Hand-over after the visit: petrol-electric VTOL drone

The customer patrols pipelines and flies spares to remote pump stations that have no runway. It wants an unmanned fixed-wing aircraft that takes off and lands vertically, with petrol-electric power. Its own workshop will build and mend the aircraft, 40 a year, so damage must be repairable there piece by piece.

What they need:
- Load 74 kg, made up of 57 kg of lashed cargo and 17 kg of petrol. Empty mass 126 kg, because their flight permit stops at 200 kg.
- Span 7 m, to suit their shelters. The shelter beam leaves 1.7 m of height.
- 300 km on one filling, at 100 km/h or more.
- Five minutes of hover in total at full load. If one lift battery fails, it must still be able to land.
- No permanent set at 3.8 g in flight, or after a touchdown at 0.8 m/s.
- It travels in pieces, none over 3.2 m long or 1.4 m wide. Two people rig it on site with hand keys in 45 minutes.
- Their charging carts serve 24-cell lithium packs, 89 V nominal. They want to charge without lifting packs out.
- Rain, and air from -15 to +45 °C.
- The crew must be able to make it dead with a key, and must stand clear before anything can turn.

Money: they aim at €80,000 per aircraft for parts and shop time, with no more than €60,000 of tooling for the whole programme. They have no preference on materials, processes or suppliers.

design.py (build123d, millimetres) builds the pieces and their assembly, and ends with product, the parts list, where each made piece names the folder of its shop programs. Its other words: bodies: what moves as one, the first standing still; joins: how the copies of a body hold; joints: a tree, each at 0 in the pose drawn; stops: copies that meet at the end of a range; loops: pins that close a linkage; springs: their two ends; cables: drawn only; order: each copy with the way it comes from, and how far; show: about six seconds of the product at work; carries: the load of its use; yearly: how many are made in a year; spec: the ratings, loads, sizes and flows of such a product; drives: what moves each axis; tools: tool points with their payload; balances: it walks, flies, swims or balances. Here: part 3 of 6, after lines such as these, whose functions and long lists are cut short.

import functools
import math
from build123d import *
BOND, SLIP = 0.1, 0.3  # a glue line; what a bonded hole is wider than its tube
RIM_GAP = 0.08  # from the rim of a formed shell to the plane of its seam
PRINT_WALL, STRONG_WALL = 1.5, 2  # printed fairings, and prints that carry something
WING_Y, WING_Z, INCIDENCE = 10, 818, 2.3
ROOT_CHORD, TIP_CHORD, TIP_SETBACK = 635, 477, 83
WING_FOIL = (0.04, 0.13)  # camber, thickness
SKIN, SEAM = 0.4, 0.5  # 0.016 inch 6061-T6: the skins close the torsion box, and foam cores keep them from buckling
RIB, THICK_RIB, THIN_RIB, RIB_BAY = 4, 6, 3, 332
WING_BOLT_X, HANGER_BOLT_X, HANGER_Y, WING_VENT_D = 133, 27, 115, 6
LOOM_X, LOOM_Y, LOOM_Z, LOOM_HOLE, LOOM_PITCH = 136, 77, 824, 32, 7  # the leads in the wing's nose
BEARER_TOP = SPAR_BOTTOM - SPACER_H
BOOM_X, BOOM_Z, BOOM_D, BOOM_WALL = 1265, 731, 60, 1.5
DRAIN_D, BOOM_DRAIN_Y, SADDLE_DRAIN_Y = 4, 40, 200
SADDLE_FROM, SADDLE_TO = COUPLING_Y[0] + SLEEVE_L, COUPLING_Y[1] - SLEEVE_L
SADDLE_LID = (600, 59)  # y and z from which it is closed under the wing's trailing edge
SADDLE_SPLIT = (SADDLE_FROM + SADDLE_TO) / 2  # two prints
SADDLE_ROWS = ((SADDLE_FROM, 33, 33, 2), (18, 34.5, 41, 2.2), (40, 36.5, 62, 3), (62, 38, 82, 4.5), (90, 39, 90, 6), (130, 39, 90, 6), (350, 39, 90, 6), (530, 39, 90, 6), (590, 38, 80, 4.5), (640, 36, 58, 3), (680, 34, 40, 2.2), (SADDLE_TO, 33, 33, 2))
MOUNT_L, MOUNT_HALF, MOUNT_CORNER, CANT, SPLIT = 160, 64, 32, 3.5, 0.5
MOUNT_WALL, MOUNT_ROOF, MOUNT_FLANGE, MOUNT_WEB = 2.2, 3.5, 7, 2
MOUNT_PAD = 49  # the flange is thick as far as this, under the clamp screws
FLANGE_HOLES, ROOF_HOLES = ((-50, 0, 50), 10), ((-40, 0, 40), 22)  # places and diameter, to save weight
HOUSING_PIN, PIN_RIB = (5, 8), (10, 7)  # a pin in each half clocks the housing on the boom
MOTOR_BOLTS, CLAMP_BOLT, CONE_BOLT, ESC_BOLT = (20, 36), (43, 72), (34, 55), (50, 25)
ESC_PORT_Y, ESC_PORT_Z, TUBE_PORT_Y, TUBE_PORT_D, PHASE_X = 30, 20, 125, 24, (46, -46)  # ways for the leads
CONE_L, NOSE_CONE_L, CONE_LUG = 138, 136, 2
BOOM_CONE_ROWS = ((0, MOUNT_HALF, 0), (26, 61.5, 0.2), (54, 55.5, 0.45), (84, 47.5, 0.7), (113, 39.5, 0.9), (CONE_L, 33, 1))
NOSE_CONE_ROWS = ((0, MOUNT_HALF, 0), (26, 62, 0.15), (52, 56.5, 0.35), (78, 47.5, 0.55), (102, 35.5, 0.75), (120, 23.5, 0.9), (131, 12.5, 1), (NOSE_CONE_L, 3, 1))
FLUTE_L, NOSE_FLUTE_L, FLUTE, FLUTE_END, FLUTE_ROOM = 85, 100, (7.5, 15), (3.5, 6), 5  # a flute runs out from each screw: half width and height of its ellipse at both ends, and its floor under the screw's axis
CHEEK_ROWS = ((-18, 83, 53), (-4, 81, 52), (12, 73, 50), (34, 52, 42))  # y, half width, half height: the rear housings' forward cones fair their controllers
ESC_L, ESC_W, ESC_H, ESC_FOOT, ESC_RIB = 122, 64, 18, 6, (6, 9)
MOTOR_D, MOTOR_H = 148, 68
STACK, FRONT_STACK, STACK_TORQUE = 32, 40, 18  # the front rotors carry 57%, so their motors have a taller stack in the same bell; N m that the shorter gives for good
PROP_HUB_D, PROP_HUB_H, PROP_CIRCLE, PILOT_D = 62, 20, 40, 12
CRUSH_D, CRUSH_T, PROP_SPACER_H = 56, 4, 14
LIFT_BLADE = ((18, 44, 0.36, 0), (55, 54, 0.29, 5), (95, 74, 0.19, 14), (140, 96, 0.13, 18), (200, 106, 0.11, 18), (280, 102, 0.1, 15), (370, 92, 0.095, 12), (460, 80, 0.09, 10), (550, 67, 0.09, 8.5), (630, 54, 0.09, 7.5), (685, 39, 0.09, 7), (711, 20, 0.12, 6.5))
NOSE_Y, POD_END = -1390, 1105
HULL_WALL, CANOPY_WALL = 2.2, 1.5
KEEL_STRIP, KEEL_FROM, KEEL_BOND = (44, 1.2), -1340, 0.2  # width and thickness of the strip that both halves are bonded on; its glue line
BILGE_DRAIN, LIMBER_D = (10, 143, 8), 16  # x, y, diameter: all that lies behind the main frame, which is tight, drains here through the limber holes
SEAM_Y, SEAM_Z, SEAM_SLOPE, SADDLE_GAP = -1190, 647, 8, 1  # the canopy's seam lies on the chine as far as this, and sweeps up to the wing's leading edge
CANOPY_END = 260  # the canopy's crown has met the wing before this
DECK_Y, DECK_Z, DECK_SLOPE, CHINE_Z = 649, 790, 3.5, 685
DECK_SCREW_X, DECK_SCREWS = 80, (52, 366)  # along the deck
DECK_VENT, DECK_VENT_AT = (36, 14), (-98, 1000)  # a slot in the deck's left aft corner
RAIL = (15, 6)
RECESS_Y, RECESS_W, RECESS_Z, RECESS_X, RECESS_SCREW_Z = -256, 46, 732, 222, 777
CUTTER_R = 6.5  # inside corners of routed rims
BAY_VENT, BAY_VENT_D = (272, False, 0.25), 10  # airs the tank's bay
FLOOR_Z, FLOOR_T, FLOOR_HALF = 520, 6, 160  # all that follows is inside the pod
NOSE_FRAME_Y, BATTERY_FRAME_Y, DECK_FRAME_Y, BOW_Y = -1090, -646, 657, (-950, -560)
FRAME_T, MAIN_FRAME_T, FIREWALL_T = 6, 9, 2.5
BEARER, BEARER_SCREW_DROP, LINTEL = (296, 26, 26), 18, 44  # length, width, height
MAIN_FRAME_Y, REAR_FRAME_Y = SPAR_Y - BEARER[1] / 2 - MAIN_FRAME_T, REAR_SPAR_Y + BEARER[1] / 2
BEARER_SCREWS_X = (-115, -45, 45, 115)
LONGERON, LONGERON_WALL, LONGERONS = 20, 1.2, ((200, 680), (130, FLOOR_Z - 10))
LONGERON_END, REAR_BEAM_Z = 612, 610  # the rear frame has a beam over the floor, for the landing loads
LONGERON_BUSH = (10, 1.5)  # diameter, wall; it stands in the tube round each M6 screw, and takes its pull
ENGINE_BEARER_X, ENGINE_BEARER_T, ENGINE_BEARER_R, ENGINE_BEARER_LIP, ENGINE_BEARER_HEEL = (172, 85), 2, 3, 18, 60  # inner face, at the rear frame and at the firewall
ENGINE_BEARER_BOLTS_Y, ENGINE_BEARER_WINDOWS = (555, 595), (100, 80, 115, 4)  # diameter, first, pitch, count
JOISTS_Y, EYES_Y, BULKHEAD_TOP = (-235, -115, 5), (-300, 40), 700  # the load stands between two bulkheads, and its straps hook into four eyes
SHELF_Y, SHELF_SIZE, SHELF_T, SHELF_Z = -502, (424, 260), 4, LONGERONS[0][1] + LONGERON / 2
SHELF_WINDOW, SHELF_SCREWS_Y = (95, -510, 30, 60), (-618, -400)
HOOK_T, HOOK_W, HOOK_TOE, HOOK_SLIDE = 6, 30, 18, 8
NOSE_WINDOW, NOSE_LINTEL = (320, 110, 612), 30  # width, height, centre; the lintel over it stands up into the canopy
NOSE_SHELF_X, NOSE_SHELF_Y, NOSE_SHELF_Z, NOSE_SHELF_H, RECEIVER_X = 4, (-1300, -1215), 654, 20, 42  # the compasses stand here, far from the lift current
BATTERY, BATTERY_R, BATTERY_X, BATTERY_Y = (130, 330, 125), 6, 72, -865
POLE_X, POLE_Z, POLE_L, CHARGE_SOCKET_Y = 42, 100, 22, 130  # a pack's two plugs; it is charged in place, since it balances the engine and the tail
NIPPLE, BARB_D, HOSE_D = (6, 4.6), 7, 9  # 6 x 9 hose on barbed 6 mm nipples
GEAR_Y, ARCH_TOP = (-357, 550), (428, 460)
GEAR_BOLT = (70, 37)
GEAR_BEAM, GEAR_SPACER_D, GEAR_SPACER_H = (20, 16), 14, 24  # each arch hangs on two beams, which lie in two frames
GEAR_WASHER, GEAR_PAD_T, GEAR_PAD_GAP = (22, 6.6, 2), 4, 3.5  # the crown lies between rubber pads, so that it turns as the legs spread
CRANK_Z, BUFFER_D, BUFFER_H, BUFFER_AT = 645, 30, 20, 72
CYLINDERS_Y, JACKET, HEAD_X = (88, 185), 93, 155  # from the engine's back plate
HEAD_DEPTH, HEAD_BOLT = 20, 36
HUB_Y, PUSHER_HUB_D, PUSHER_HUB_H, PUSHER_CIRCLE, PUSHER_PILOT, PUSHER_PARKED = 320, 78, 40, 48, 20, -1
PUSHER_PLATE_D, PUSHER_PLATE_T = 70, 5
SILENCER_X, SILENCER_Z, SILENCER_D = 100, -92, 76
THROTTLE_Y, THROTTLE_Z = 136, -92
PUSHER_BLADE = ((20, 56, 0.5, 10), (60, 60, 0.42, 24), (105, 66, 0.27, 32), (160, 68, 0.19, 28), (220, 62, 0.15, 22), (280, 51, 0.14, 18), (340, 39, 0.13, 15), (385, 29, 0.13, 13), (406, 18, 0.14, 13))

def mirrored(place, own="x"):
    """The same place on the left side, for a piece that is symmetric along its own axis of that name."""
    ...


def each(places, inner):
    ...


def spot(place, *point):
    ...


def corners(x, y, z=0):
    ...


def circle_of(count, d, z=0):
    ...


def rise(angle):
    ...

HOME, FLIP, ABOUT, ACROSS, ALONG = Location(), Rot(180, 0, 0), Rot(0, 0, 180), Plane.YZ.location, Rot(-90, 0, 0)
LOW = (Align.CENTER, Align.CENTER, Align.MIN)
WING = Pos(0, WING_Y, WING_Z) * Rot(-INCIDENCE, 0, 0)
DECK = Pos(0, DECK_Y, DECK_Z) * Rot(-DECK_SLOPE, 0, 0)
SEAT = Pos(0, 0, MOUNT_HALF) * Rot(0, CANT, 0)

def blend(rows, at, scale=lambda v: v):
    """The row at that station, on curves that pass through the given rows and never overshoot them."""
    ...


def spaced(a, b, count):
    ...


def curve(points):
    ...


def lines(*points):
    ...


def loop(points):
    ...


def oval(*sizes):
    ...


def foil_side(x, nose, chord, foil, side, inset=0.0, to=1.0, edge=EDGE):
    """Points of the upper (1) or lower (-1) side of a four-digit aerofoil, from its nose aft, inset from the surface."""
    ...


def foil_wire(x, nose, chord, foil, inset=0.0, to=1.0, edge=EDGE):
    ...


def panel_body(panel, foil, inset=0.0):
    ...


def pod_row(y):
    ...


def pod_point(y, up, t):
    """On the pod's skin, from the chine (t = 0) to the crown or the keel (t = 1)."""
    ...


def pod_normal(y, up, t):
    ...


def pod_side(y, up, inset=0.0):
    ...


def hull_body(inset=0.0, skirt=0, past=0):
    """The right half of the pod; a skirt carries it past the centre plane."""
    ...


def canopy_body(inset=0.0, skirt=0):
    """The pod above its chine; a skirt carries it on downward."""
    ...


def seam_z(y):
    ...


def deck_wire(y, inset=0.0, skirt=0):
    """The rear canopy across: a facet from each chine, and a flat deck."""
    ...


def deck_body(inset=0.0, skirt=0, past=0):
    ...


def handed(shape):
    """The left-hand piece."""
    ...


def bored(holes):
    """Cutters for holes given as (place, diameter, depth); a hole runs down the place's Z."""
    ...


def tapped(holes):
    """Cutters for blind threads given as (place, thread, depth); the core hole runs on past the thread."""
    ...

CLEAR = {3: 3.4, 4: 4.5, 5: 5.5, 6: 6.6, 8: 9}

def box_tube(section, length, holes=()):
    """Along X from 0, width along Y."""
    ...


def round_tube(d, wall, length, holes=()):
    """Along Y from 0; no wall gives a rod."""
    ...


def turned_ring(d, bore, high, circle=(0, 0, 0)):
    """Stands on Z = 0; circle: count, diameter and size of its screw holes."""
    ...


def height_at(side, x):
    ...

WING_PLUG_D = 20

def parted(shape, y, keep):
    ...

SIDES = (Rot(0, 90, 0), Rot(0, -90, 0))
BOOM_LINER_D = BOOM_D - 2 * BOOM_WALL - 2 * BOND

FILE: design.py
@functools.cache
def saddle():
    """The pylon between boom and wing, about the boom's axis."""
    def shell(wall, first, last):
        stations = [first + (last - first) * (0.6 * f + 0.2 * (1 - math.cos(math.pi * f))) for f in spaced(0, 1, 34)]
        slant = lambda y: 1 + abs(blend(SADDLE_ROWS, y + 0.5)[1] - blend(SADDLE_ROWS, y - 0.5)[1])
        return Solid.make_loft([oval(y, half - wall, half - wall, high - wall * slant(y), 2, full) for y in stations for half, high, full in [blend(SADDLE_ROWS, y)]])

    wing = Pos(0, 0, -BOOM_Z) * WING * panel_body(((-100, 0, ROOT_CHORD), (100, 0, ROOT_CHORD)), WING_FOIL, -SLIP)
    with BuildPart() as pylon:
        add(shell(0, SADDLE_FROM, SADDLE_TO))
        add(shell(PRINT_WALL, SADDLE_FROM + 28, SADDLE_TO - 45) - Solid.make_box(100, 100, 50, Plane((-50, *SADDLE_LID))), mode=Mode.SUBTRACT)
        add(bored([(Pos(0, SADDLE_FROM - 1, 0) * Rot(90, 0, 0), BOOM_D + 0.4, 800), (Pos(0, SADDLE_DRAIN_Y, 0), DRAIN_D, 50)]), mode=Mode.SUBTRACT)
        add(wing, mode=Mode.SUBTRACT)
    return pylon.part.solids().sort_by(SortBy.VOLUME)[-1]


@functools.cache
def make_front_saddle():
    return parted(saddle(), SADDLE_SPLIT, Keep.BOTTOM)


@functools.cache
def make_rear_saddle():
    return parted(saddle(), SADDLE_SPLIT, Keep.TOP)


# ================================================================ lift stations
def roof_at(x):
    return MOUNT_HALF - x * rise(CANT)


@functools.cache
def housing_outline(wall=0.0, roof=0.0):
    """Both halves of a motor housing across: X outboard, Y up."""
    with BuildSketch() as outline:
        x = MOUNT_HALF - wall
        Polygon((x, roof_at(x) - roof), (-x, roof_at(-x) - roof), (-x, roof - roof_at(-x)), (x, roof - roof_at(x)), align=None)
        fillet(outline.vertices(), MOUNT_CORNER - wall)
    return outline.face()


def mount_profile():
    outer, inner = housing_outline(), housing_outline(MOUNT_WALL, MOUNT_ROOF)
    with BuildSketch() as voids:
        add(inner)
        Circle(BOOM_D / 2 + MOUNT_WEB, mode=Mode.SUBTRACT)
        RectangleRounded(PIN_RIB[0], BOOM_D + 2 * PIN_RIB[1], 2, mode=Mode.SUBTRACT)
        for half, thick in ((MOUNT_PAD, MOUNT_FLANGE), (MOUNT_HALF, MOUNT_WALL)):
            with Locations((0, SPLIT + thick)):
                Rectangle(2 * half, 200, align=(Align.CENTER, Align.MAX), mode=Mode.SUBTRACT)
        with Locations(*((s * MOUNT_HALF, ESC_BOLT[1]) for s in (1, -1))):
            RectangleRounded(2 * ESC_RIB[0], ESC_RIB[1], 1, mode=Mode.SUBTRACT)
        with GridLocations(2 * CONE_BOLT[0], 0, 2, 1):
            Rectangle(MOUNT_WEB, 200, mode=Mode.SUBTRACT)
            with Locations((0, CONE_BOLT[1])):
                Circle(4, mode=Mode.SUBTRACT)
    with BuildSketch() as profile:
        add(outer)
        with Locations((0, SPLIT)):
            Rectangle(200, 200, align=(Align.CENTER, Align.MAX), mode=Mode.SUBTRACT)
        Circle(BOOM_D / 2, mode=Mode.SUBTRACT)
        add(voids.sketch, mode=Mode.SUBTRACT)
    return profile.face()


MOTOR_SCREWS_AT = [SEAT * p * FLIP for p in corners(*MOTOR_BOLTS, -MOUNT_ROOF)]
CLAMP_SCREWS_AT = [Pos(s * CLAMP_BOLT[0], CLAMP_BOLT[1], SPLIT + MOUNT_FLANGE) for s in (1, -1)]
WALL_AT = [side * Pos(0, 0, MOUNT_HALF) for side in SIDES]


def in_wall(s, y, z):
    return Pos(0, y, z) * WALL_AT[s < 0]


MOUNT_HOLES = [
    *((p * FLIP * Pos(0, 0, MOUNT_ROOF + 1), CLEAR[6], MOUNT_ROOF + 3) for p in MOTOR_SCREWS_AT),
    *((p * Pos(0, 0, MOUNT_HALF), 10.5, 38) for p in MOTOR_SCREWS_AT),  # for the screws and their key
    *((p * Pos(0, 0, MOUNT_HALF), 9.5, 24) for p in CLAMP_SCREWS_AT),
    *((p * Pos(0, 0, -MOUNT_FLANGE) * FLIP, CLEAR[5], MOUNT_FLANGE + 2) for p in CLAMP_SCREWS_AT),
    *((Pos(x, 0, MOUNT_HALF + 4), 16, 26) for x in PHASE_X),
    *((Pos(s * CLAMP_BOLT[0], y, 0) * FLIP, FLANGE_HOLES[1], MOUNT_FLANGE + 2) for s in (1, -1) for y in FLANGE_HOLES[0]),
    *((Pos(0, y, MOUNT_HALF + 2), ROOF_HOLES[1], MOUNT_ROOF + 4) for y in ROOF_HOLES[0]),
    *((in_wall(s, y, ESC_PORT_Z), 22 if y else 16, ESC_RIB[0] + 2) for s in (1, -1) for y in (-ESC_PORT_Y, 0, ESC_PORT_Y))]
MOUNT_REAMED = [(Pos(0, 0, BOOM_D / 2 - 1) * FLIP, HOUSING_PIN[0] - 0.03, PIN_RIB[1] + 3)]

MOUNT_THROUGH_THREADS = [*((Pos(s * CLAMP_BOLT[0], -CLAMP_BOLT[1], SPLIT) * FLIP, 5, MOUNT_FLANGE + 1) for s in (1, -1)), *((in_wall(s, k * ESC_BOLT[0], ESC_BOLT[1]), 4, ESC_RIB[0]) for s in (1, -1) for k in (1, -1))]
MOUNT_BLIND_THREADS = [(Pos(s * CONE_BOLT[0], k * MOUNT_L / 2, CONE_BOLT[1]) * Rot(-90 * k, 0, 0), 4, 12) for s in (1, -1) for k in (1, -1)]


@functools.cache
def make_motor_mount():
    """Half a motor housing: two clamp the boom, each with a motor on its canted roof."""
    profile = mount_profile()
    with BuildPart() as mount:
        with BuildSketch(Plane.XZ):
            add(profile)
        extrude(amount=MOUNT_L / 2, both=True)
        add(bored(MOUNT_HOLES), mode=Mode.SUBTRACT)
        add(bored(MOUNT_REAMED), mode=Mode.SUBTRACT)
        add(bored(MOUNT_THROUGH_THREADS), mode=Mode.SUBTRACT)
        add(tapped(MOUNT_BLIND_THREADS), mode=Mode.SUBTRACT)
    return mount.part


CONE_SCREWS_AT = [ALONG * p for p in corners(*CONE_BOLT, CONE_LUG)]


def rim_reach(way):
    """How far the housing's outline lies that way, in half widths."""
    return housing_outline().outer_wire().intersect(Edge.make_line((0, 0), way * 120)).vertices()[0].center().length / MOUNT_HALF


def cone_body(rows, wall=0.0):
    """From the housing's outline at Y = 0 to a round end, inset by a wall."""
    ways = [Vector(math.cos(t), math.sin(t)) for t in spaced(0, math.tau, 41)[:-1]]
    reach = [rim_reach(way) for way in ways]
    wires = []
    for k, (y, radius, round_) in enumerate(rows):
        slope = math.atan2(rows[k - 1][1] - radius, y - rows[k - 1][0]) if 0 < k < len(rows) - 1 else math.pi / 2 * (k > 0)
        back = wall * (math.sin(slope) if k else 0.4)
        inset = wall * (math.cos(slope) if radius < BOOM_D / 2 or k < len(rows) - 1 else 0.8)
        wires.append(loop([(w.X * size, y - back, w.Y * size) for w, r in zip(ways, reach) for size in [radius * (r + (1 - r) * round_) - inset]]))
    return Solid.make_loft(wires)


def flutes(rows, length, wall=0.0):
    """A groove from each screw's seat, which runs out in the cone's skin; grown by a wall."""
    grooves = []
    for screw in (Vector(p.position.X, p.position.Z) for p in CONE_SCREWS_AT):
        way, wires = screw.normalized(), []
        reach = rim_reach(way)
        depth = MOUNT_HALF * reach - screw.length + FLUTE_ROOM
        for part in spaced(0, 1, 5):
            radius, round_ = blend(rows, part * length)
            wide, high = (a + (b - a) * part for a, b in zip(FLUTE, FLUTE_END))
            middle = way * (radius * (reach + (1 - reach) * round_) - depth * (1 - part) + SEAM * part + high)
            plane = Plane((middle.X, part * length or (-1 if wall else CONE_LUG), middle.Y), x_dir=(way.X, 0, way.Y), z_dir=(0, 1, 0))
            wires.append(Wire([Edge.make_ellipse(high + wall, wide + wall, plane)]))
        grooves.append(Solid.make_loft(wires))
    return grooves


def cheeks(wall=0.0):
    return Solid.make_loft([oval(max(y, CHEEK_ROWS[0][0] + wall), half - 1.3 * wall, high - wall, high - wall, 3, 3) for y, half, high in CHEEK_ROWS])


def cone(rows, flute, bore, flared=False):
    outer, room = ([cone_body(rows, wall), *([cheeks(wall)] if flared else [])] for wall in (0, PRINT_WALL))
    room, grooves = [body.cut(*flutes(rows, flute, PRINT_WALL)) for body in room], flutes(rows, flute)
    holes = [(p * Pos(0, 0, 1), CLEAR[4], CONE_LUG + 2) for p in CONE_SCREWS_AT]
    if bore:
        holes.append((Pos(0, CONE_L + 1, 0) * ALONG, bore, 8))
    if flared:
        room.append(Solid.extrude(Plane.XZ * housing_outline(-SLIP, -SLIP), (0, -MOUNT_L, 0)))
    with BuildPart() as part:
        for body in outer:
            add(body)
        for cutter in (*room, *grooves, *bored(holes)):
            add(cutter, mode=Mode.SUBTRACT)
    return part.part


@functools.cache
def make_boom_cone():
    return cone(BOOM_CONE_ROWS, FLUTE_L, BOOM_D + SEAM)


@functools.cache
def make_flared_cone():
    return cone(BOOM_CONE_ROWS, FLUTE_L, BOOM_D + SEAM, True)


@functools.cache
def make_nose_cone():
    return cone(NOSE_CONE_ROWS, NOSE_FLUTE_L, 0)


@functools.cache
def make_lift_controller():
    """A potted speed controller; its finned lid faces +Z."""
    with BuildPart() as esc:
        with BuildSketch(Plane.XZ):
            Trapezoid(ESC_L, ESC_H, 68, align=(Align.CENTER, Align.MIN))
        extrude(amount=ESC_W / 2, both=True)
        with Locations((0, 0, ESC_H)):
            with GridLocations(0, 5, 1, 8):
                Box(ESC_L, 2.4, 6, mode=Mode.SUBTRACT)
        with Locations(*corners(*ESC_BOLT, ESC_H)):
            CounterBoreHole(CLEAR[4] / 2, 4, ESC_H - ESC_FOOT)
    return esc.part


MOTOR_BASE, MOTOR_SHAFT = 10, 20


def lift_stator(stack):
    """Base, bearing tube with its two ball bearings, and 24 wound teeth."""
    with BuildPart() as stator:
        Cylinder(MOTOR_D / 2 - 1, MOTOR_BASE, align=LOW)
        Cylinder(24, MOTOR_H - 13, align=LOW)
        with BuildSketch(Plane.XY.offset((MOTOR_H - stack) / 2)):
            Circle(47)
            Circle(41, mode=Mode.SUBTRACT)
            with PolarLocations(32, 6):
                Rectangle(22, 6)
            with PolarLocations(55, 24):
                Rectangle(20, 9)
        extrude(amount=stack)
        Hole(MOTOR_SHAFT / 2 + 0.03)
        with Locations(*corners(*MOTOR_BOLTS)):
            Hole(3, MOTOR_BASE)
    return stator.part


@functools.cache
def make_lift_stator():
    return lift_stator(STACK)


@functools.cache
def make_front_lift_stator():
    return lift_stator(FRONT_STACK)


def lift_rotor(stack):
    """The bell with its magnet ring, shaft and propeller flange."""
    r, low, lid = MOTOR_D / 2, MOTOR_BASE + 1, MOTOR_H - 12
    magnets = [(r - inward, (MOTOR_H + s * stack) / 2) for inward, s in ((5, 1), (8, 1), (8, -1), (5, -1))]
    with BuildPart() as bell:
        with BuildSketch(Plane.XZ):
            Polygon((0, 2), (MOTOR_SHAFT / 2, 2), (MOTOR_SHAFT / 2, lid), (r - 5, lid), *magnets, (r - 5, low), (r, low), (r, lid - 4), (r - 1, lid - 4), (r - 1, lid - 2.5), (r, lid - 2.5), (r, lid + 2), (r - 6, lid + 6),
                    (PROP_HUB_D / 2 + 3, lid + 7), (PROP_HUB_D / 2, MOTOR_H), (PILOT_D / 2, MOTOR_H), (PILOT_D / 2, MOTOR_H + PROP_HUB_H), (0, MOTOR_H + PROP_HUB_H), align=None)
        revolve(axis=Axis.Z)
        with Locations((0, 0, MOTOR_H)):
            with PolarLocations(PROP_CIRCLE / 2, 4):
                Hole(2.5, MOTOR_H - lid + 0.5)
        with Locations((0, 0, (low + lid - 4) / 2)):
            with PolarLocations(r, 6, 15):
                Box(1.6, 2, lid - 4 - low, mode=Mode.SUBTRACT)
        with Locations(*each(circle_of(3, MOTOR_D - 3, lid - 3), [Rot(0, 90, 0)])):  # the sunk screws of the lid
            Cylinder(3.5, 2, align=LOW, mode=Mode.SUBTRACT)
            Cylinder(2.7, 1.3, align=LOW)
    return bell.part


@functools.cache
def make_lift_rotor():
    return lift_rotor(STACK)


@functools.cache
def make_front_lift_rotor():
    return lift_rotor(FRONT_STACK)


def propeller(rows, hub_d, hub_h, bore, circle):
    """Two blades on a hub that stands on Z = 0; it turns clockwise from above and pulls up."""
    sections = [Pos(0, 0, hub_h / 2 - 0.02 * chord) * Rot(-pitch, 0, 0) * foil_wire(r, -0.42 * chord, chord, (0.03, thick), edge=0.5) for r, chord, thick, pitch in rows]
    blade = Solid.make_loft(sections)
    with BuildPart() as prop:
        Cylinder(hub_d / 2, hub_h, align=LOW)
        add(blade)
        add(blade.rotate(Axis.Z, 180))
        Hole(bore / 2)
        with PolarLocations(circle[1] / 2, circle[0]):
            Hole(circle[2] / 2)
    return prop.part


PROP_HOLES, PUSHER_HOLES = (4, PROP_CIRCLE, CLEAR[5]), (6, PUSHER_CIRCLE, CLEAR[6])


@functools.cache
def make_clockwise_propeller():
    return propeller(LIFT_BLADE, PROP_HUB_D, PROP_HUB_H, PILOT_D + 0.1, PROP_HOLES)


@functools.cache
def make_anticlockwise_propeller():
    return handed(make_clockwise_propeller())


def make_crush_plate():
    return turned_ring(CRUSH_D, PILOT_D + 0.2, CRUSH_T, PROP_HOLES)


PROP_SPACER = (PROP_CIRCLE + 12, PILOT_D + 0.2, PROP_SPACER_H)


def make_propeller_spacer():
    return turned_ring(*PROP_SPACER, PROP_HOLES)


PLUG_L, PLUG_NOSE, PLUG_FLOAT, PLUG_LEAD_IN, PLUG_GAP = 22, 11, 0.6, 1.5, 0.2  # the faces stay just apart, so that the structure takes the stop
PLUG_KEY, KEYWAY = (2.5, 3), (4, 8)  # width and depth; width, and at its flared mouth


def connector(d, nose, male):
    """Half of a blind-mate connector; its mating face is Z = 0, its crimp contacts go in from the back. A jig clocks it as it is bonded."""
    r = nose / 2 + (0 if male else PLUG_FLOAT)
    with BuildPart() as half:
        with BuildSketch(Plane.XZ):
            mate = [(0, -PLUG_NOSE), (r - PLUG_LEAD_IN, -PLUG_NOSE), (r, PLUG_LEAD_IN - PLUG_NOSE), (r, 0)] if male else [(0, PLUG_NOSE), (r, PLUG_NOSE), (r, PLUG_LEAD_IN), (r + PLUG_LEAD_IN, 0)]
            Polygon(*mate, (d / 2, 0), (d / 2, PLUG_L), (0, PLUG_L), align=None)
        revolve(axis=Axis.Z)
        if male:
            with Locations(Pos(0, r, 0) * FLIP):
                Box(*PLUG_KEY, PLUG_NOSE - PLUG_LEAD_IN, align=LOW)
        else:
            with BuildSketch(Plane.XZ.offset(-r)):
                Polygon((KEYWAY[1] / 2, 0), (KEYWAY[0] / 2, PLUG_NOSE / 3), (KEYWAY[0] / 2, PLUG_NOSE), (0, PLUG_NOSE), (0, 0), align=None)
                mirror(about=Plane.YZ)
            extrude(amount=PLUG_KEY[1] / 2 + 0.1, both=True, mode=Mode.SUBTRACT)
    return half.part


def make_boom_plug():
    return connector(BOOM_LINER_D, 42, True)


def make_boom_socket():
    return connector(BOOM_LINER_D, 42, False)


def make_wing_plug():
    return connector(WING_PLUG_D, 12, True)


def make_wing_socket():
    return connector(WING_PLUG_D, 12, False)


# ================================================================ engine
BACK_PLATE, CRANKCASE_R, SUMP = 10, 50, 54


def make_engine():
    """Opposed four-cylinder two-stroke with its starter-generator; the crank runs along Y from the back plate."""
    with BuildPart() as engine:
        with BuildSketch(Plane.XZ):
            RectangleRounded(2 * BUFFER_AT + 34, 2 * BUFFER_AT + 34, 17)
        extrude(amount=-BACK_PLATE)
        with BuildSketch(Plane.XY):
            Polygon((0, BACK_PLATE), (CRANKCASE_R + 12, BACK_PLATE), (CRANKCASE_R + 12, 34), (CRANKCASE_R, 38), (CRANKCASE_R, 236), (64, 238), (64, 262), (36, 272), (33, 288), (0, 288), align=None)
        revolve(axis=Axis.Y)
        with Locations((0, THROTTLE_Y, -SUMP)):
            Box(84, 70, 30, align=LOW)
        for side in (1, -1):
            with BuildPart(mode=Mode.PRIVATE) as bank:
                with BuildSketch(Plane.YZ.offset(side * 66)):
                    with Locations(*((y, 0) for y in CYLINDERS_Y)):
                        RectangleRounded(JACKET, JACKET, 16)
                extrude(amount=side * (HEAD_X - 66))
                chamfer(bank.edges().group_by(Axis.X)[-1 if side > 0 else 0], 7)
                with BuildSketch(Plane.YZ.offset(side * (HEAD_X - HEAD_DEPTH))):  # the seam of each head
                    with Locations(*((y, 0) for y in CYLINDERS_Y)):
                        RectangleRounded(JACKET + 2, JACKET + 2, 17)
                        RectangleRounded(JACKET - 2, JACKET - 2, 15, mode=Mode.SUBTRACT)
                extrude(amount=0.6, both=True, mode=Mode.SUBTRACT)
                with Locations(*each([Pos(side * (HEAD_X - HEAD_DEPTH / 2), y, 0) * Rot(0, 90 * side, 0) for y in CYLINDERS_Y], corners(HEAD_BOLT, HEAD_BOLT))):  # its four sunk screws
                    Cylinder(6.5, HEAD_DEPTH, align=LOW, mode=Mode.SUBTRACT)
                    Cylinder(4.25, 5, align=LOW)
            add(bank.part)
            with Locations(*(Pos(0, y, 0) * Rot(0, 90 * side, 0) for y in CYLINDERS_Y)):
                Cylinder(38, 70, align=LOW)
                Cylinder(8, HEAD_X + 8, align=LOW)
                Cylinder(4.5, HEAD_X + 34, align=LOW)  # spark plug
        with Locations(Pos(0, 42, 70) * ALONG):
            Cylinder(29, 155, align=LOW)  # starter-generator
        with BuildSketch(Plane.XZ.offset(-192)):
            with Locations((0, 58)):
                RectangleRounded(104, 96, 34)
        extrude(amount=-58)
        add(bored([(Pos(0, 288, 0) * ALONG, 30.06, 80)]), mode=Mode.SUBTRACT)
        add(bored([(p * Rot(90, 0, 0), CLEAR[8], BACK_PLATE) for p in BUFFERS_AT]), mode=Mode.SUBTRACT)
        add(bored([(p * FLIP, 5, 14) for p in THROTTLE_BOLTS_AT]), mode=Mode.SUBTRACT)
    return engine.part


BUFFERS_AT = [Pos(i * BUFFER_AT, 0, j * BUFFER_AT) for i in (1, -1) for j in (1, -1)]
THROTTLE_BOLTS_AT = [Pos(s * 33, THROTTLE_Y, -SUMP) for s in (1, -1)]


def make_crankshaft():
    with BuildPart() as crank:
        with BuildSketch(Plane.XY):
            Polygon((0, 208.5), (15, 208.5), (15, 288.5), (29, 288.5), (29, HUB_Y - 16), (PUSHER_PLATE_D / 2, HUB_Y - 14), (PUSHER_PLATE_D / 2, HUB_Y), (PUSHER_PILOT / 2, HUB_Y), (PUSHER_PILOT / 2, HUB_Y + 30), (0, HUB_Y + 30), align=None)
        revolve(axis=Axis.Y)
        add(bored([(Pos(0, HUB_Y, 0) * ALONG * p, 6, 14) for p in circle_of(*PUSHER_HOLES[:2])]), mode=Mode.SUBTRACT)
    return crank.part


def make_silencer():
    """Under one bank, along Y about its own axis, with a header to each cylinder and a tail pipe."""
    with BuildPart() as silencer:
        with Locations(Pos(0, 32, 0) * ALONG):
            Cylinder(SILENCER_D / 2, 240, align=LOW)
        fillet(silencer.edges().filter_by(GeomType.CIRCLE), 18)
        with Locations(*((0, y, 0) for y in CYLINDERS_Y)):
            Cylinder(17, -SILENCER_Z - JACKET / 2, align=LOW)
        with Locations(Pos(0, 72, 0) * FLIP):
            Cylinder(22, 105, align=LOW)
            Cylinder(20, 105, align=LOW, mode=Mode.SUBTRACT)
    return silencer.part


THROTTLE_FLANGE, THROTTLE_BORE = 6, 30


def make_throttle_body():
    """Carburettor with its servo; the spindle runs along Y through the origin"""
    top = -SUMP - THROTTLE_Z
    with BuildPart() as body:
        with BuildSketch(Plane.XY.offset(top - THROTTLE_FLANGE)):
            SlotOverall(82, 44)
            with GridLocations(66, 0, 2, 1):
                Circle(CLEAR[5] / 2, mode=Mode.SUBTRACT)
        extrude(amount=THROTTLE_FLANGE)
        with Locations((0, 0, -30)):
            Box(46, 46, top + 28, align=LOW)
        with Locations((0, -43, 0)):
            Box(22, 40, 42)  # servo
        Hole(THROTTLE_BORE / 2)
        with Locations(ALONG):
            Cylinder(3.03, 56, mode=Mode.SUBTRACT)
    return body.part


def make_throttle_plate():
    with BuildPart() as plate:
        Cylinder(THROTTLE_BORE / 2 - 0.3, 1.2)
        with Locations(ALONG):
            Cylinder(3, 55)
    return plate.part


def make_pusher_propeller():
    return propeller(PUSHER_BLADE, PUSHER_HUB_D, PUSHER_HUB_H, PUSHER_PILOT + 0.1, PUSHER_HOLES)


def make_pusher_plate():
    return turned_ring(PUSHER_PLATE_D, PUSHER_PILOT + 0.2, PUSHER_PLATE_T, PUSHER_HOLES)


BUFFER_PLATE, BUFFER_STUD = 2, 20


def make_buffer_plate():
    """One end of a rubber mount 30 x 20, with its M8 stud."""
    with BuildPart() as plate:
        Cylinder(BUFFER_D / 2 - 0.3, BUFFER_PLATE, align=LOW)
        with Locations(FLIP):
            Cylinder(4, BUFFER_STUD, align=LOW)
    return plate.part


def make_buffer_rubber():
    with BuildPart() as rubber:
        with Locations((0, 0, BUFFER_H / 2)):
            Cylinder(BUFFER_D / 2, BUFFER_H - 2 * BUFFER_PLATE)
    return rubber.part


# ================================================================ pod shells
def wing_saddle(side, to):
    """Points in (y, z) just off one side of the wing, from its leading edge aft."""
    return [Vector(q.Y, q.Z) for p in foil_side(0, 0, ROOT_CHORD, WING_FOIL, side, -SADDLE_GAP, to) for q in [spot(WING, p)]]


def on_seam(y):
    return Vector(y, seam_z(y))


def seam(first, end):
    """The swept part of the canopy's seam, from a station to a point."""
    return Edge.make_spline([*(on_seam(y) for y in spaced(first, end.X, 25)[:-1]), end])


def hull_rim():
    """The hull's upper edge from the side, nose to tail, as edges in (y, z): canopy seam, finger recess, wing saddle, chine."""
    saddle = wing_saddle(-1, 1)
    front, back, r, step = RECESS_Y - RECESS_W / 2, RECESS_Y + RECESS_W / 2, RECESS_W / 2, saddle[-1].X
    return [*lines((NOSE_Y - 10, SEAM_Z), on_seam(SEAM_Y)), seam(SEAM_Y, on_seam(front)), *lines(on_seam(front), (front, RECESS_Z + r)),
            Edge.make_three_point_arc((front, RECESS_Z + r), (RECESS_Y, RECESS_Z), (back, RECESS_Z + r)), *lines((back, RECESS_Z + r), on_seam(back)),
            seam(back, saddle[0]), Edge.make_spline(saddle), *lines(saddle[-1], (step, CHINE_Z + CUTTER_R - SEAM)),
            Edge.make_circle(CUTTER_R, Plane((step + CUTTER_R, CHINE_Z + CUTTER_R - SEAM, 0)), 180, 270), *lines((step + CUTTER_R, CHINE_Z - SEAM), (POD_END, CHINE_Z - SEAM))]


def canopy_rim():
    """The canopy's edge from the side: along the seam, and up over the wing's nose."""
    saddle = wing_saddle(1, (CANOPY_END + 10 - WING_Y) / ROOT_CHORD)
    return [Pos(0, SEAM) * edge for edge in (*lines((NOSE_Y - 10, SEAM_Z), on_seam(SEAM_Y)), seam(SEAM_Y, saddle[0]), Edge.make_spline(saddle))]


GEAR_BOLTS_AT = [Pos(0, y, top) * p for y, top in zip(GEAR_Y, ARCH_TOP) for p in corners(*GEAR_BOLT)]


def on_hull(y, up, t, bed=SLIP):
    """A place on a bed of sealant on the left half's skin, Z outward."""
    return mirrored(Plane(pod_point(y, up, t), z_dir=pod_normal(y, up, t)).offset(bed).location)


SWITCH_AT, PITOT_AT, BREATHER_AT = on_hull(-1240, False, 0.2), on_hull(-1000, False, 0.4, 2 * BOND), on_hull(158, False, 0.93, BOND)  # the key is worked from ahead of the nose, clear of the rotors
SWITCH_D, SWITCH_GRIP, PITOT_D = 16, HULL_WALL + 2 * SLIP, 8
FILLER_AT = on_hull(590, True, 0.1, BOND)  # the tank is filled from outside, under the left wing
DRAINS = [(Pos(s * BILGE_DRAIN[0], BILGE_DRAIN[1], pod_row(BILGE_DRAIN[1])[2] - 2) * FLIP, BILGE_DRAIN[2], 10) for s in (1, -1)]
GEAR_HOLES = [(p * Pos(0, 0, -5) * FLIP, GEAR_WASHER[0] + 2, 30) for p in GEAR_BOLTS_AT if p.position.X > 0]
RIGHT_HULL_HOLES = [*GEAR_HOLES, DRAINS[0], (mirrored(on_hull(*BAY_VENT, 2)), BAY_VENT_D, 8)]
LEFT_HULL_HOLES = [*((mirrored(p), d, depth) for p, d, depth in GEAR_HOLES), DRAINS[1],
                   *((p * Pos(0, 0, 2), d + 0.2, 8) for p, d in ((SWITCH_AT, SWITCH_D), (FILLER_AT, SWITCH_D), (PITOT_AT, PITOT_D), (BREATHER_AT, NIPPLE[0])))]


@functools.cache
def hull_shell():
    rim = hull_rim()
    kept = Face(Wire([*rim, *lines(rim[-1] @ 1, (POD_END, 400), (NOSE_Y - 10, 400), rim[0] @ 0)]))
    with BuildPart() as hull:
        add(hull_body(0.0, 0, 30))
        add(Solid.extrude(Plane.YZ.offset(RIM_GAP) * kept, (300, 0, 0)), mode=Mode.INTERSECT)
        add(hull_body(HULL_WALL, 12, 30), mode=Mode.SUBTRACT)
    return hull.part


def make_right_hull():
    shell = hull_shell()
    with BuildPart() as hull:
        add(shell)
        add(bored(RIGHT_HULL_HOLES), mode=Mode.SUBTRACT)
    return hull.part


def make_left_hull():
    shell = hull_shell()
    with BuildPart() as hull:
        add(shell.mirror(Plane.YZ))
        add(bored(LEFT_HULL_HOLES), mode=Mode.SUBTRACT)
    return hull.part


KEEL_INSIDE = HULL_WALL + KEEL_BOND + KEEL_STRIP[1]


def belly(inset, half, first, last):
    """The lowest part of the pod's right half, between two stations."""
    return hull_body(inset, 12, 30) & Solid.make_box(half, last - first, SEAM_Z - 50, Plane((0, first, 0)))


def make_keel_strip():
    """It lies in the frames, and each half of the hull laps on it"""
    outer, inner = belly(HULL_WALL + KEEL_BOND, KEEL_STRIP[0] / 2, KEEL_FROM, FIREWALL_Y - 1), hull_body(KEEL_INSIDE, 12, 30)
    with BuildPart() as strip:
        add(outer)
        add(inner, mode=Mode.SUBTRACT)
        mirror(about=Plane.YZ)
        add(bored(DRAINS), mode=Mode.SUBTRACT)
    return strip.part


CANOPY = Pos(0, SEAM_Y, SEAM_Z) * Rot(SEAM_SLOPE, 0, 0)


def in_frame(shape, place):
    return shape.transform_shape(Matrix(place.inverse().wrapped.Transformation()))


def make_front_canopy():
    """Built on the plane that its rim would lie on."""
    rim = canopy_rim()
    kept = Face(Wire([*rim, *lines(rim[-1] @ 1, ((rim[-1] @ 1).X, 1000), (NOSE_Y - 10, 1000), rim[0] @ 0)]))
    outer, above, inner = (in_frame(body, CANOPY) for body in (canopy_body(), Solid.extrude(Plane.YZ.offset(-300) * kept, (600, 0, 0)), canopy_body(CANOPY_WALL)))
    with BuildPart() as canopy:
        add(outer)
        add(above, mode=Mode.INTERSECT)
        add(inner, mode=Mode.SUBTRACT)
    return canopy.part


DECK_SCREWS_AT = [DECK * Pos(s * DECK_SCREW_X, y, 0) for y in DECK_SCREWS for s in (1, -1)]
DECK_HOLES = [(p * Pos(0, 0, 2), CLEAR[5], 6) for p in DECK_SCREWS_AT]
DECK_LATCH = (52, 26, 1.5)


def make_rear_canopy():
    with BuildPart() as canopy:
        add(deck_body())
        add(deck_body(CANOPY_WALL, 12, 25), mode=Mode.SUBTRACT)
        add(bored(DECK_HOLES), mode=Mode.SUBTRACT)
        with BuildSketch(Plane.XY.offset(CHINE_Z)):
            with Locations(DECK_VENT_AT):
                SlotOverall(*DECK_VENT, rotation=90)
        extrude(amount=DECK_Z - CHINE_Z, mode=Mode.SUBTRACT)
    return canopy.part


def make_deck_latch():
    with BuildPart() as plate:
        with BuildSketch():
            RectangleRounded(DECK_LATCH[0], DECK_LATCH[1], 3)
            Circle(CLEAR[5] / 2, mode=Mode.SUBTRACT)
            with GridLocations(32, 0, 2, 1):
                SlotOverall(16, 6, rotation=90, mode=Mode.SUBTRACT)
        extrude(amount=DECK_LATCH[2])
    return plate.part


RAIL_FROM, RAIL_L = DECK_FRAME_Y - DECK_Y - 2, POD_END - DECK_FRAME_Y + 2
RAIL_THREADS = [(Pos(0, y - RAIL_FROM, 0), 5, RAIL[1]) for y in DECK_SCREWS]
RAILS = [DECK * Pos(s * DECK_SCREW_X, RAIL_FROM, -CANOPY_WALL) for s in (1, -1)]


def make_deck_rail():
    with BuildPart() as rail:
        Box(RAIL[0], RAIL_L, RAIL[1], align=(Align.CENTER, Align.MIN, Align.MAX))
        add(bored(RAIL_THREADS), mode=Mode.SUBTRACT)
    return rail.part


CUP_WALL, TAB_T = 3, 8
LATCH_SCREW = Pos(RECESS_X, RECESS_Y, RECESS_SCREW_Z) * SIDES[0]


@functools.cache
def make_right_latch_cup():
    """The finger recess: bonded behind the hull's notch; the canopy's screw goes through its back."""
    def pocket(margin, start):
        with BuildPart() as block:
            with BuildSketch(Plane.YZ.offset(start)):
                with Locations((RECESS_Y, RECESS_Z + 100)):
                    SlotOverall(200 + 2 * margin, RECESS_W + 2 * margin, rotation=90)
            extrude(amount=60)
        return block.part

    block, hollow = pocket(7, RECESS_X - CUP_WALL), pocket(0.3, RECESS_X)
    front, back = (on_seam(RECESS_Y + s * RECESS_W) for s in (-1, 1))
    with BuildPart() as cup:
        add(block)
        add(hull_body(HULL_WALL + BOND, 12, 30), mode=Mode.INTERSECT)
        split(bisect_by=Plane((0, front.X, front.Y), z_dir=(0, front.Y - back.Y, back.X - front.X)), keep=Keep.BOTTOM)
        add(hollow, mode=Mode.SUBTRACT)
        add(bored([(LATCH_SCREW, CLEAR[5], CUP_WALL)]), mode=Mode.SUBTRACT)
    return cup.part


def make_left_latch_cup():
    return handed(make_right_latch_cup())


@functools.cache
def make_right_canopy_tab():
    """Bonded in the canopy; it hangs behind the cup and carries the screw's insert"""
    face = RECESS_X - CUP_WALL
    with BuildPart() as tab:
        with BuildSketch(Plane.XZ.offset(-RECESS_Y)):
            shelf = seam_z(RECESS_Y + RECESS_W / 2) + 2
            Polygon((face - TAB_T, RECESS_SCREW_Z - 14), (face, RECESS_SCREW_Z - 14), (face, shelf), (face + 30, shelf), (face + 30, shelf + 55), (face - TAB_T, shelf + 55), align=None)
        extrude(amount=RECESS_W / 2 - 3, both=True)
        add(canopy_body(CANOPY_WALL + BOND), mode=Mode.INTERSECT)
        add(bored([(LATCH_SCREW * Pos(0, 0, -CUP_WALL), 6, TAB_T)]), mode=Mode.SUBTRACT)
    return tab.part


def make_left_canopy_tab():
    return handed(make_right_canopy_tab())


# ================================================================ frames and floors
def across(body, y):
    """A body's section at that station, as a face in (x, z)."""
    face = upright(y, 0).inverse() * section(body, Plane((0, y, 0), z_dir=(0, 1, 0)), mode=Mode.PRIVATE).face()
    return face if face.normal_at().Z > 0 else -face


def pod_section(y, gap=BOND):
    """The room in the hull at that station."""
    half = across(hull_body(HULL_WALL + gap, 12, 30), y)
    lower, upper = ([e @ t for t in spaced(0, 1, 15)[::1 if (e @ 0).X < 1 else -1]] for e in half.edges().filter_by(lambda e: e.center().X > 1).sort_by(Axis.Y))
    other, upper = lambda side: [Vector(-p.X, p.Y) for p in side], [*upper[:-1], lower[-1]]
    face = Face(Wire([curve(upper[::-1] + other(upper)[1:]), curve(other(lower)[::-1]), curve(lower)]))
    return face if face.normal_at().Z > 0 else -face


def upright(y, thick):
    """The place of a frame that is drawn in (x, z), with its front face at y."""
    return Pos(0, y + thick, 0) * Rot(90, 0, 0)


def beam_ways(top):
    """The holes for the two beams over an arch."""
    with BuildSketch() as ways:
        with Locations(*((s * GEAR_BOLT[0], top + GEAR_SPACER_H + GEAR_BEAM[1] / 2) for s in (1, -1))):
            Rectangle(GEAR_BEAM[0] + SLIP, GEAR_BEAM[1] + SLIP)
    return ways.sketch


def keel_way(y, thick, limber=False):
    """A frame's notch for the keel strip."""
    half = KEEL_STRIP[0] / 2 + SLIP
    sides = [[side @ t for t in spaced(1, 0.5, 200)] for at in (y, y + thick) for side in [curve(pod_side(at, False, KEEL_INSIDE + BOND))]]
    middle, edge = (max(height_at([Vector(p.X, p.Z) for p in side], x) for side in sides) for x in (0, half))
    with BuildSketch() as way:
        Polygon((-half, middle - 20), (half, middle - 20), (half, edge), (0, middle), (-half, edge), align=None)
        if limber:
            with Locations((0, middle)):
                Circle(LIMBER_D / 2)
    return way.sketch


def frame(y, thick, top, lintel=None, beam=FLOOR_Z, gear=None, holes=()):
    """A frame up to top: a U, or a ring if it has a lintel; a beam, which may reach the lintel, leaves a slot for the floor."""
    room = pod_section(y if y < -600 else y + thick)
    sill, post, keel = FLOOR_HALF + 10, LONGERONS[0][0] - LONGERON, keel_way(y, thick, y > MAIN_FRAME_Y)
    with BuildSketch() as opening:
        high = lintel or 1000
        if beam < high:
            Polygon((sill, beam), (post, 640), (post, high - 45), (post - 45, high), (45 - post, high), (-post, high - 45), (-post, 640), (-sill, beam), align=None)
            fillet(opening.vertices(), 8)
        if beam > FLOOR_Z:
            with Locations((0, FLOOR_Z)):
                Rectangle(2 * (FLOOR_HALF + SLIP), FLOOR_T + 2 * BOND, align=(Align.CENTER, Align.MIN))
    with BuildPart() as part:
        with BuildSketch():
            add(room)
            with Locations((0, top)):
                Rectangle(600, 400, align=(Align.CENTER, Align.MIN), mode=Mode.SUBTRACT)
            add(opening.sketch, mode=Mode.SUBTRACT)
            with Locations(*((s * x, z) for x, z in LONGERONS for s in (1, -1))):
                Rectangle(LONGERON + SLIP, LONGERON + SLIP, mode=Mode.SUBTRACT)
            add(keel, mode=Mode.SUBTRACT)
            if gear:
                add(beam_ways(gear), mode=Mode.SUBTRACT)
            if y > BATTERY_FRAME_Y:
                with Locations(*((s * SIGNAL_LANE[0], SIGNAL_LANE[1] + LOOM_PITCH / 2) for s in (1, -1))):
                    SlotCenterToCenter(LOOM_PITCH, SIGNAL_LANE[2], rotation=90, mode=Mode.SUBTRACT)
            for x, z, d in holes:
                with Locations((x, z), (-x, z)):
                    Circle(d / 2, mode=Mode.SUBTRACT)
        extrude(amount=thick)
    return part.part


BEARER_Z = BEARER_TOP - BEARER[2] / 2
GEAR_FRAME_Y = GEAR_Y[0] - MAIN_FRAME_T / 2
POWER_LANE, SIGNAL_LANE = (222, 625, 44), (201, 712, 26)  # x, z and size of the leads' holes in the frames
RING_HOLES = [(x, BEARER_TOP - BEARER_SCREW_DROP, CLEAR[6]) for x in BEARER_SCREWS_X if x > 0]


def make_battery_frame():
    return frame(BATTERY_FRAME_Y, FRAME_T, seam_z(BATTERY_FRAME_Y) - 1, gear=ARCH_TOP[0], holes=(POWER_LANE,))


def make_gear_frame():
    return frame(GEAR_FRAME_Y, MAIN_FRAME_T, seam_z(GEAR_FRAME_Y) - 1, gear=ARCH_TOP[0], holes=(POWER_LANE,))


def make_main_frame():
    """The tight wall between the fuel and the cargo bay, the packs and the avionics: its seams are filleted, and the leads are potted in their holes."""
    return frame(MAIN_FRAME_Y, MAIN_FRAME_T, BEARER_TOP, BEARER_TOP, BEARER_TOP, holes=RING_HOLES)


def make_rear_frame():
    return frame(REAR_FRAME_Y, MAIN_FRAME_T, BEARER_TOP, BEARER_TOP - LINTEL, REAR_BEAM_Z, ARCH_TOP[1], RING_HOLES)


def make_cargo_bulkhead():
    """Bonded behind the gear frame, between the load and the 89 V blocks."""
    with BuildPart() as wall:
        with BuildSketch():
            with Locations((0, FLOOR_TOP)):
                RectangleRounded(2 * (LONGERONS[0][0] - LONGERON / 2 - 1), BULKHEAD_TOP - FLOOR_TOP, 4, align=(Align.CENTER, Align.MIN))
        extrude(amount=FRAME_T)
    return wall.part


def nose_shelf_block(wall=0.0):
    with BuildPart() as block:
        with Locations((NOSE_SHELF_X + wall, sum(NOSE_SHELF_Y) / 2, NOSE_SHELF_Z - wall)):
            Box(300, NOSE_SHELF_Y[1] - NOSE_SHELF_Y[0] - 2 * wall, NOSE_SHELF_H, align=(Align.MIN, Align.CENTER, Align.MAX))
        add(hull_body(HULL_WALL + BOND + wall, 12, 30), mode=Mode.INTERSECT)
    return block.part


@functools.cache
def make_right_nose_shelf():
    """A tray, open below, whose outer end is bonded to the hull."""
    outer, room = nose_shelf_block(), nose_shelf_block(STRONG_WALL)
    with BuildPart() as shelf:
        add(outer)
        add(room, mode=Mode.SUBTRACT)
    return shelf.part


def make_left_nose_shelf():
    return handed(make_right_nose_shelf())


def make_nose_frame():
    """Its front edge bears on the tapering hull, and paste fills the wedge behind it."""
    room, keel = pod_section(NOSE_FRAME_Y, 0.0), keel_way(NOSE_FRAME_Y, FRAME_T)
    with BuildPart() as part:
        with BuildSketch():
            add(room)
            with Locations((0, NOSE_WINDOW[2] + NOSE_WINDOW[1] / 2 + NOSE_LINTEL)):
                Rectangle(600, 400, align=(Align.CENTER, Align.MIN), mode=Mode.SUBTRACT)
            with Locations((0, NOSE_WINDOW[2])):
                SlotOverall(*NOSE_WINDOW[:2], mode=Mode.SUBTRACT)
            add(keel, mode=Mode.SUBTRACT)
        extrude(amount=FRAME_T)
    return part.part

def aft_section(y):
    """Hull and rear canopy together, with a notch for each deck rail."""
    hull, roof = pod_section(y), Face(deck_wire(y, HULL_WALL + SLIP).moved(upright(y, 0).inverse()))
    with BuildSketch() as room:
        add(hull)
        with Locations((0, CHINE_Z)):
            Rectangle(600, 400, align=(Align.CENTER, Align.MIN), mode=Mode.SUBTRACT)
        add(roof if roof.normal_at().Z > 0 else -roof)
        with Locations(*((s * DECK_SCREW_X, DECK_Z - (y - DECK_Y) * rise(DECK_SLOPE) - CANOPY_WALL - RAIL[1] - 0.1) for s in (1, -1))):
            Rectangle(RAIL[0] + SLIP, 20, align=(Align.CENTER, Align.MIN), mode=Mode.SUBTRACT)
    return room.sketch


def make_deck_frame():
    room, right = aft_section(DECK_FRAME_Y + FRAME_T), [(FLOOR_HALF, FLOOR_Z), (FLOOR_HALF + 18, 690), (FLOOR_HALF, 748)]
    with BuildSketch() as opening:
        Polygon(*right, *((-x, z) for x, z in right[::-1]), align=None)
        fillet(opening.vertices(), 5)
    with BuildPart() as part:
        with BuildSketch():
            add(room)
            add(opening.sketch, mode=Mode.SUBTRACT)
            add(beam_ways(ARCH_TOP[1]), mode=Mode.SUBTRACT)
            add(keel_way(DECK_FRAME_Y, FRAME_T, True), mode=Mode.SUBTRACT)
        extrude(amount=FRAME_T)
    return part.part


FIREWALL_Y, GROMMET_HOLE = POD_END - FIREWALL_T, 20
FUEL_PORT, SPARK_PORT, GENERATOR_PORT = (17, 542), (101, 645), (0, 740)
FIREWALL_PORTS = [GENERATOR_PORT, *((s * x, z) for x, z in (FUEL_PORT, SPARK_PORT) for s in (1, -1))]


def make_firewall():
    room = aft_section(POD_END)
    with BuildPart() as wall:
        with BuildSketch():
            add(room)
            with Locations(*((p.position.X, CRANK_Z + p.position.Z) for p in BUFFERS_AT)):
                Circle(CLEAR[8] / 2, mode=Mode.SUBTRACT)
            with Locations(*FIREWALL_PORTS):
                Circle(GROMMET_HOLE / 2, mode=Mode.SUBTRACT)
        extrude(amount=FIREWALL_T)
    return wall.part


# An engine bearer's web lies on Z = 0: X aft along it from the rear frame, Y up from the floor, Z outboard
ENGINE_BEARER_FROM = REAR_FRAME_Y + MAIN_FRAME_T + 4
ENGINE_BEARER_TOE_IN = math.degrees(math.atan2(ENGINE_BEARER_X[0] - ENGINE_BEARER_X[1], FIREWALL_Y - ENGINE_BEARER_FROM))
ENGINE_BEARER = Pos(ENGINE_BEARER_X[0], ENGINE_BEARER_FROM, FLOOR_Z + FLOOR_T) * Rot(0, 0, ENGINE_BEARER_TOE_IN) * ACROSS
ENGINE_BEARER_L = math.hypot(ENGINE_BEARER_X[0] - ENGINE_BEARER_X[1], FIREWALL_Y - ENGINE_BEARER_FROM)
ENGINE_BEARER_H = SHELF_Z + ENGINE_BEARER_T - FLOOR_Z - FLOOR_T
ENGINE_BEARER_BOLTS = [Pos(x, y, z + ENGINE_BEARER_T) for x, z in ((LONGERONS[0][0], SHELF_Z), (LONGERONS[1][0], FLOOR_Z + FLOOR_T)) for y in ENGINE_BEARER_BOLTS_Y]
ENGINE_BEARER_HOLES = [*((ENGINE_BEARER.inverse() * p, CLEAR[6], ENGINE_BEARER_T) for p in ENGINE_BEARER_BOLTS),
                       *((ENGINE_BEARER.inverse() * Pos(BUFFER_AT, FIREWALL_Y, CRANK_Z + s * BUFFER_AT) * ALONG, CLEAR[8], ENGINE_BEARER_T) for s in (1, -1))]
ENGINE_FLANGE, ENGINE_TAB = 28, (92, 46, 32)  # the flange under the engine's nuts; the length, width and run-out of the tabs on the longerons


def engine_bearer_web():
    """The flat of the web, between its three bends."""
    bend, heel = ENGINE_BEARER_R + ENGINE_BEARER_T, ENGINE_BEARER_L - ENGINE_BEARER_HEEL
    end = ENGINE_BEARER_L - bend * rise(45 - ENGINE_BEARER_TOE_IN / 2) - ENGINE_BEARER_T * rise(ENGINE_BEARER_TOE_IN)
    low, high = (CRANK_Z + s * (BUFFER_AT + 15) - FLOOR_Z - FLOOR_T for s in (-1, 1))
    top, (d, first, pitch, count) = ENGINE_BEARER_H - bend, ENGINE_BEARER_WINDOWS
    with BuildSketch() as web:
        Polygon((0, bend), (heel, bend), (end - 10, low), (end, low), (end, high), (end - 10, high), (heel + 4, top - 2), (heel, top - 2), (heel, top), (0, top), align=None)
        with Locations(*((first + k * pitch, ENGINE_BEARER_H / 2) for k in range(count))):
            Circle(d / 2, mode=Mode.SUBTRACT)
    return web.face(), heel, end, low, high


def engine_bearer_lip(heel):
    """The flat of a lip with its tab: along the web, and out from the end of the bend."""
    long, wide, run_out = ENGINE_TAB
    lip = ENGINE_BEARER_LIP - ENGINE_BEARER_R - ENGINE_BEARER_T
    return [(0, 0), (heel, 0), (heel, lip), (long, lip), (long - run_out / 2, wide), (run_out / 4, wide)]


@functools.cache
def make_right_engine_bearer():
    """A bent girder from both longerons to the engine's studs."""
    web, heel, end, low, high = engine_bearer_web()
    t, r, turn = ENGINE_BEARER_T, ENGINE_BEARER_R, 90 - ENGINE_BEARER_TOE_IN
    # each bend: X out of the web, Y along the bend, Z the way it folds, from its centre
    folds = [(Plane((0, ENGINE_BEARER_H - r - t, t + r), (0, 1, 0), (0, 0, 1)), 90, [(-x, y) for x, y in engine_bearer_lip(heel)]),
             (Plane((0, r + t, -r), (0, -1, 0), (0, 0, -1)), 90, [(-x, y) for x, y in engine_bearer_lip(heel)]),
             (Plane((end, 0, -r), (1, 0, 0), (0, 0, -1)), turn, [(-low, 0), (-high, 0), (-high, ENGINE_FLANGE - r - t), (-low, ENGINE_FLANGE - r - t)])]
    with BuildPart() as bearer:
        extrude(web, amount=t, dir=(0, 0, 1))
        for plane, angle, flat in folds:
            root = Face(Wire.make_polygon([(0, y, -z) for y, z in ((flat[0][0], r), (flat[1][0], r), (flat[1][0], r + t), (flat[0][0], r + t))]))
            add(plane * Solid.revolve(root, angle, Axis((0, 0, 0), (0, -1, 0))))
            add(plane * Rot(0, -angle, 0) * Solid.extrude(Face(Wire.make_polygon([(out, y, -r) for y, out in flat])), (0, 0, -t)))
        add(bored(ENGINE_BEARER_HOLES), mode=Mode.SUBTRACT)
    return bearer.part


def make_left_engine_bearer():
    return handed(make_right_engine_bearer())


@functools.cache
def make_grommet():
    """A push-in grommet: its flange lies on Z = 0, its tapered lip under the panel."""
    bore, neck, flange, lip = (d / 2 for d in (15, GROMMET_HOLE, 25, 21.4))
    with BuildPart() as grommet:
        with BuildSketch(Plane.XZ):
            Polygon((bore, 2), (bore, -FIREWALL_T - 3), (neck - 1, -FIREWALL_T - 3), (lip, -FIREWALL_T), (neck, -FIREWALL_T), (neck, 0), (flange, 0), (flange - 1, 2), align=None)
        revolve(axis=Axis.Z)
    return grommet.part


BOW_DEPTH = 24


def bow(y):
    """A hoop bonded in the canopy; its ends reach down inside the hull and locate it."""
    outer, right = across(canopy_body(CANOPY_WALL + BOND), y), [Vector(p.X, p.Z) for p in pod_side(y, True, BOW_DEPTH)]
    inner = Face(Wire([curve(right + [Vector(-p.X, p.Y) for p in right[-2::-1]]), *lines((-right[0].X, right[0].Y), right[0])]))
    mouth = across(canopy_body(CANOPY_WALL + BOND), y - HOOK_SLIDE).intersect(Edge.make_line((0, seam_z(y) + 4), (400, seam_z(y) + 4))).edges()[0].length - (HULL_WALL - CANOPY_WALL + SLIP)
    with BuildPart() as hoop:
        with BuildSketch():
            add(outer)
            add(inner, mode=Mode.SUBTRACT)
            with Locations((0, seam_z(y) - 8)):
                Rectangle(2 * mouth, 400, align=(Align.CENTER, Align.MIN), mode=Mode.INTERSECT)
        extrude(amount=RIB)
    return hoop.part


def make_front_bow():
    return bow(BOW_Y[0])


def make_rear_bow():
    return bow(BOW_Y[1])


HOOK = ACROSS * Pos(0, 0, -HOOK_T / 2)


def make_canopy_hook():
    """Bonded along the canopy's crown; its toe slides aft under the lintel of the nose frame and holds the nose down. Drawn in (y, z)."""
    crown = ACROSS.inverse() * section(canopy_body(CANOPY_WALL + BOND), Plane.YZ, mode=Mode.PRIVATE).face()
    heel, toe = NOSE_FRAME_Y - 1, NOSE_WINDOW[2] + NOSE_WINDOW[1] / 2 - SLIP
    tip, end = NOSE_FRAME_Y + FRAME_T, BOW_Y[0] - 20
    with BuildPart() as hook:
        with BuildSketch():
            Polygon((heel - HOOK_W, 900), (heel - HOOK_W, toe - HOOK_TOE), (tip, toe - HOOK_TOE), (tip, toe - 1), (heel + 2, toe), (heel, toe), (heel, toe + 90), (end, pod_row(end)[3] - BOW_DEPTH), (end, 900), align=None)
            add(crown if crown.normal_at().Z > 0 else -crown, mode=Mode.INTERSECT)
        extrude(amount=HOOK_T)
    return hook.part


LONGERON_L = LONGERON_END - BATTERY_FRAME_Y


def longeron_holes(m, stations):
    """The lower wall is opened for the bush of an M6 screw."""
    tops = [Pos(y - BATTERY_FRAME_Y, 0, LONGERON / 2) for y in stations]
    return [*((p, CLEAR[m], LONGERON) for p in tops), *((p * Pos(0, 0, -LONGERON) * FLIP, LONGERON_BUSH[0] + 0.2, 8) for p in tops if m == 6)]


UPPER_LONGERON_HOLES, LOWER_LONGERON_HOLES = longeron_holes(4, SHELF_SCREWS_Y) + longeron_holes(6, ENGINE_BEARER_BOLTS_Y), longeron_holes(6, EYES_Y + ENGINE_BEARER_BOLTS_Y)


@functools.cache
def make_longeron_bush():
    return round_tube(*LONGERON_BUSH, LONGERON - LONGERON_WALL)


def make_upper_longeron():
    return box_tube((LONGERON, LONGERON, LONGERON_WALL), LONGERON_L, UPPER_LONGERON_HOLES)


def make_lower_longeron():
    return box_tube((LONGERON, LONGERON, LONGERON_WALL), LONGERON_L, LOWER_LONGERON_HOLES)


JOIST_L = 2 * LONGERONS[1][0] - LONGERON - 2 * BOND


def make_floor_joist():
    return box_tube((LONGERON, LONGERON, LONGERON_WALL), JOIST_L)


BEARER_THREADS = [(Pos(s * WING_BOLT_X, 0, BEARER[2] / 2), 8, BEARER[2]) for s in (1, -1)]
BEARER_SIDE_THREADS = [(Pos(x, -BEARER[1] / 2, BEARER[2] / 2 - BEARER_SCREW_DROP) * Rot(90, 0, 0), 6, 16) for x in BEARER_SCREWS_X]
BEARER_POCKETS = [(Pos(x, 0, BEARER[2] / 2), 20, BEARER[2]) for x in (-95, -70, -13, 13, 70, 95)]


def make_wing_bearer():
    with BuildPart() as bearer:
        Box(*BEARER)
        add(bored(BEARER_THREADS + BEARER_POCKETS), mode=Mode.SUBTRACT)
        add(tapped(BEARER_SIDE_THREADS), mode=Mode.SUBTRACT)
    return bearer.part


# Bought boxes on the floors and the shelf: length along Y, width, height; each has a foot with an M4 hole at both ends
FOOT, FOOT_T = 12, 3
BOXES = {
    "Main fuse": ((76, 34, 36), [(s * (BATTERY_X - POLE_X), -570) for s in (1, -1)]),
    "Stud block": ((100, 134, 26), [(93, -455), (-93, -455)]),
    "Power unit": ((150, 100, 50), [(-50, 790)]), "Backup battery": ((140, 48, 44), [(28, 790)]), "Fuel pump": ((90, 40, 44), [(85, 760)]), "Ignition unit": ((70, 96, 32), [(0, 935)]),
    "Radio": ((70, 56, 22), [(150, -470)]), "Airspeed sensor": ((30, 24, 16), [(-150, -470)])}
ON_SHELF = ("Radio", "Airspeed sensor")
FLOOR_TOP, SHELF_TOP = FLOOR_Z + FLOOR_T, SHELF_Z + SHELF_T


def box_places(name):
    return [Pos(x, y, SHELF_TOP if name in ON_SHELF else FLOOR_TOP) for x, y in BOXES[name][1]]


def box_feet(name):
    return each(box_places(name), [Pos(0, s * (BOXES[name][0][0] + FOOT) / 2, 0) for s in (1, -1)])


BATTERY_PLACES = [Pos(s * BATTERY_X, BATTERY_Y, FLOOR_TOP) for s in (1, -1)]
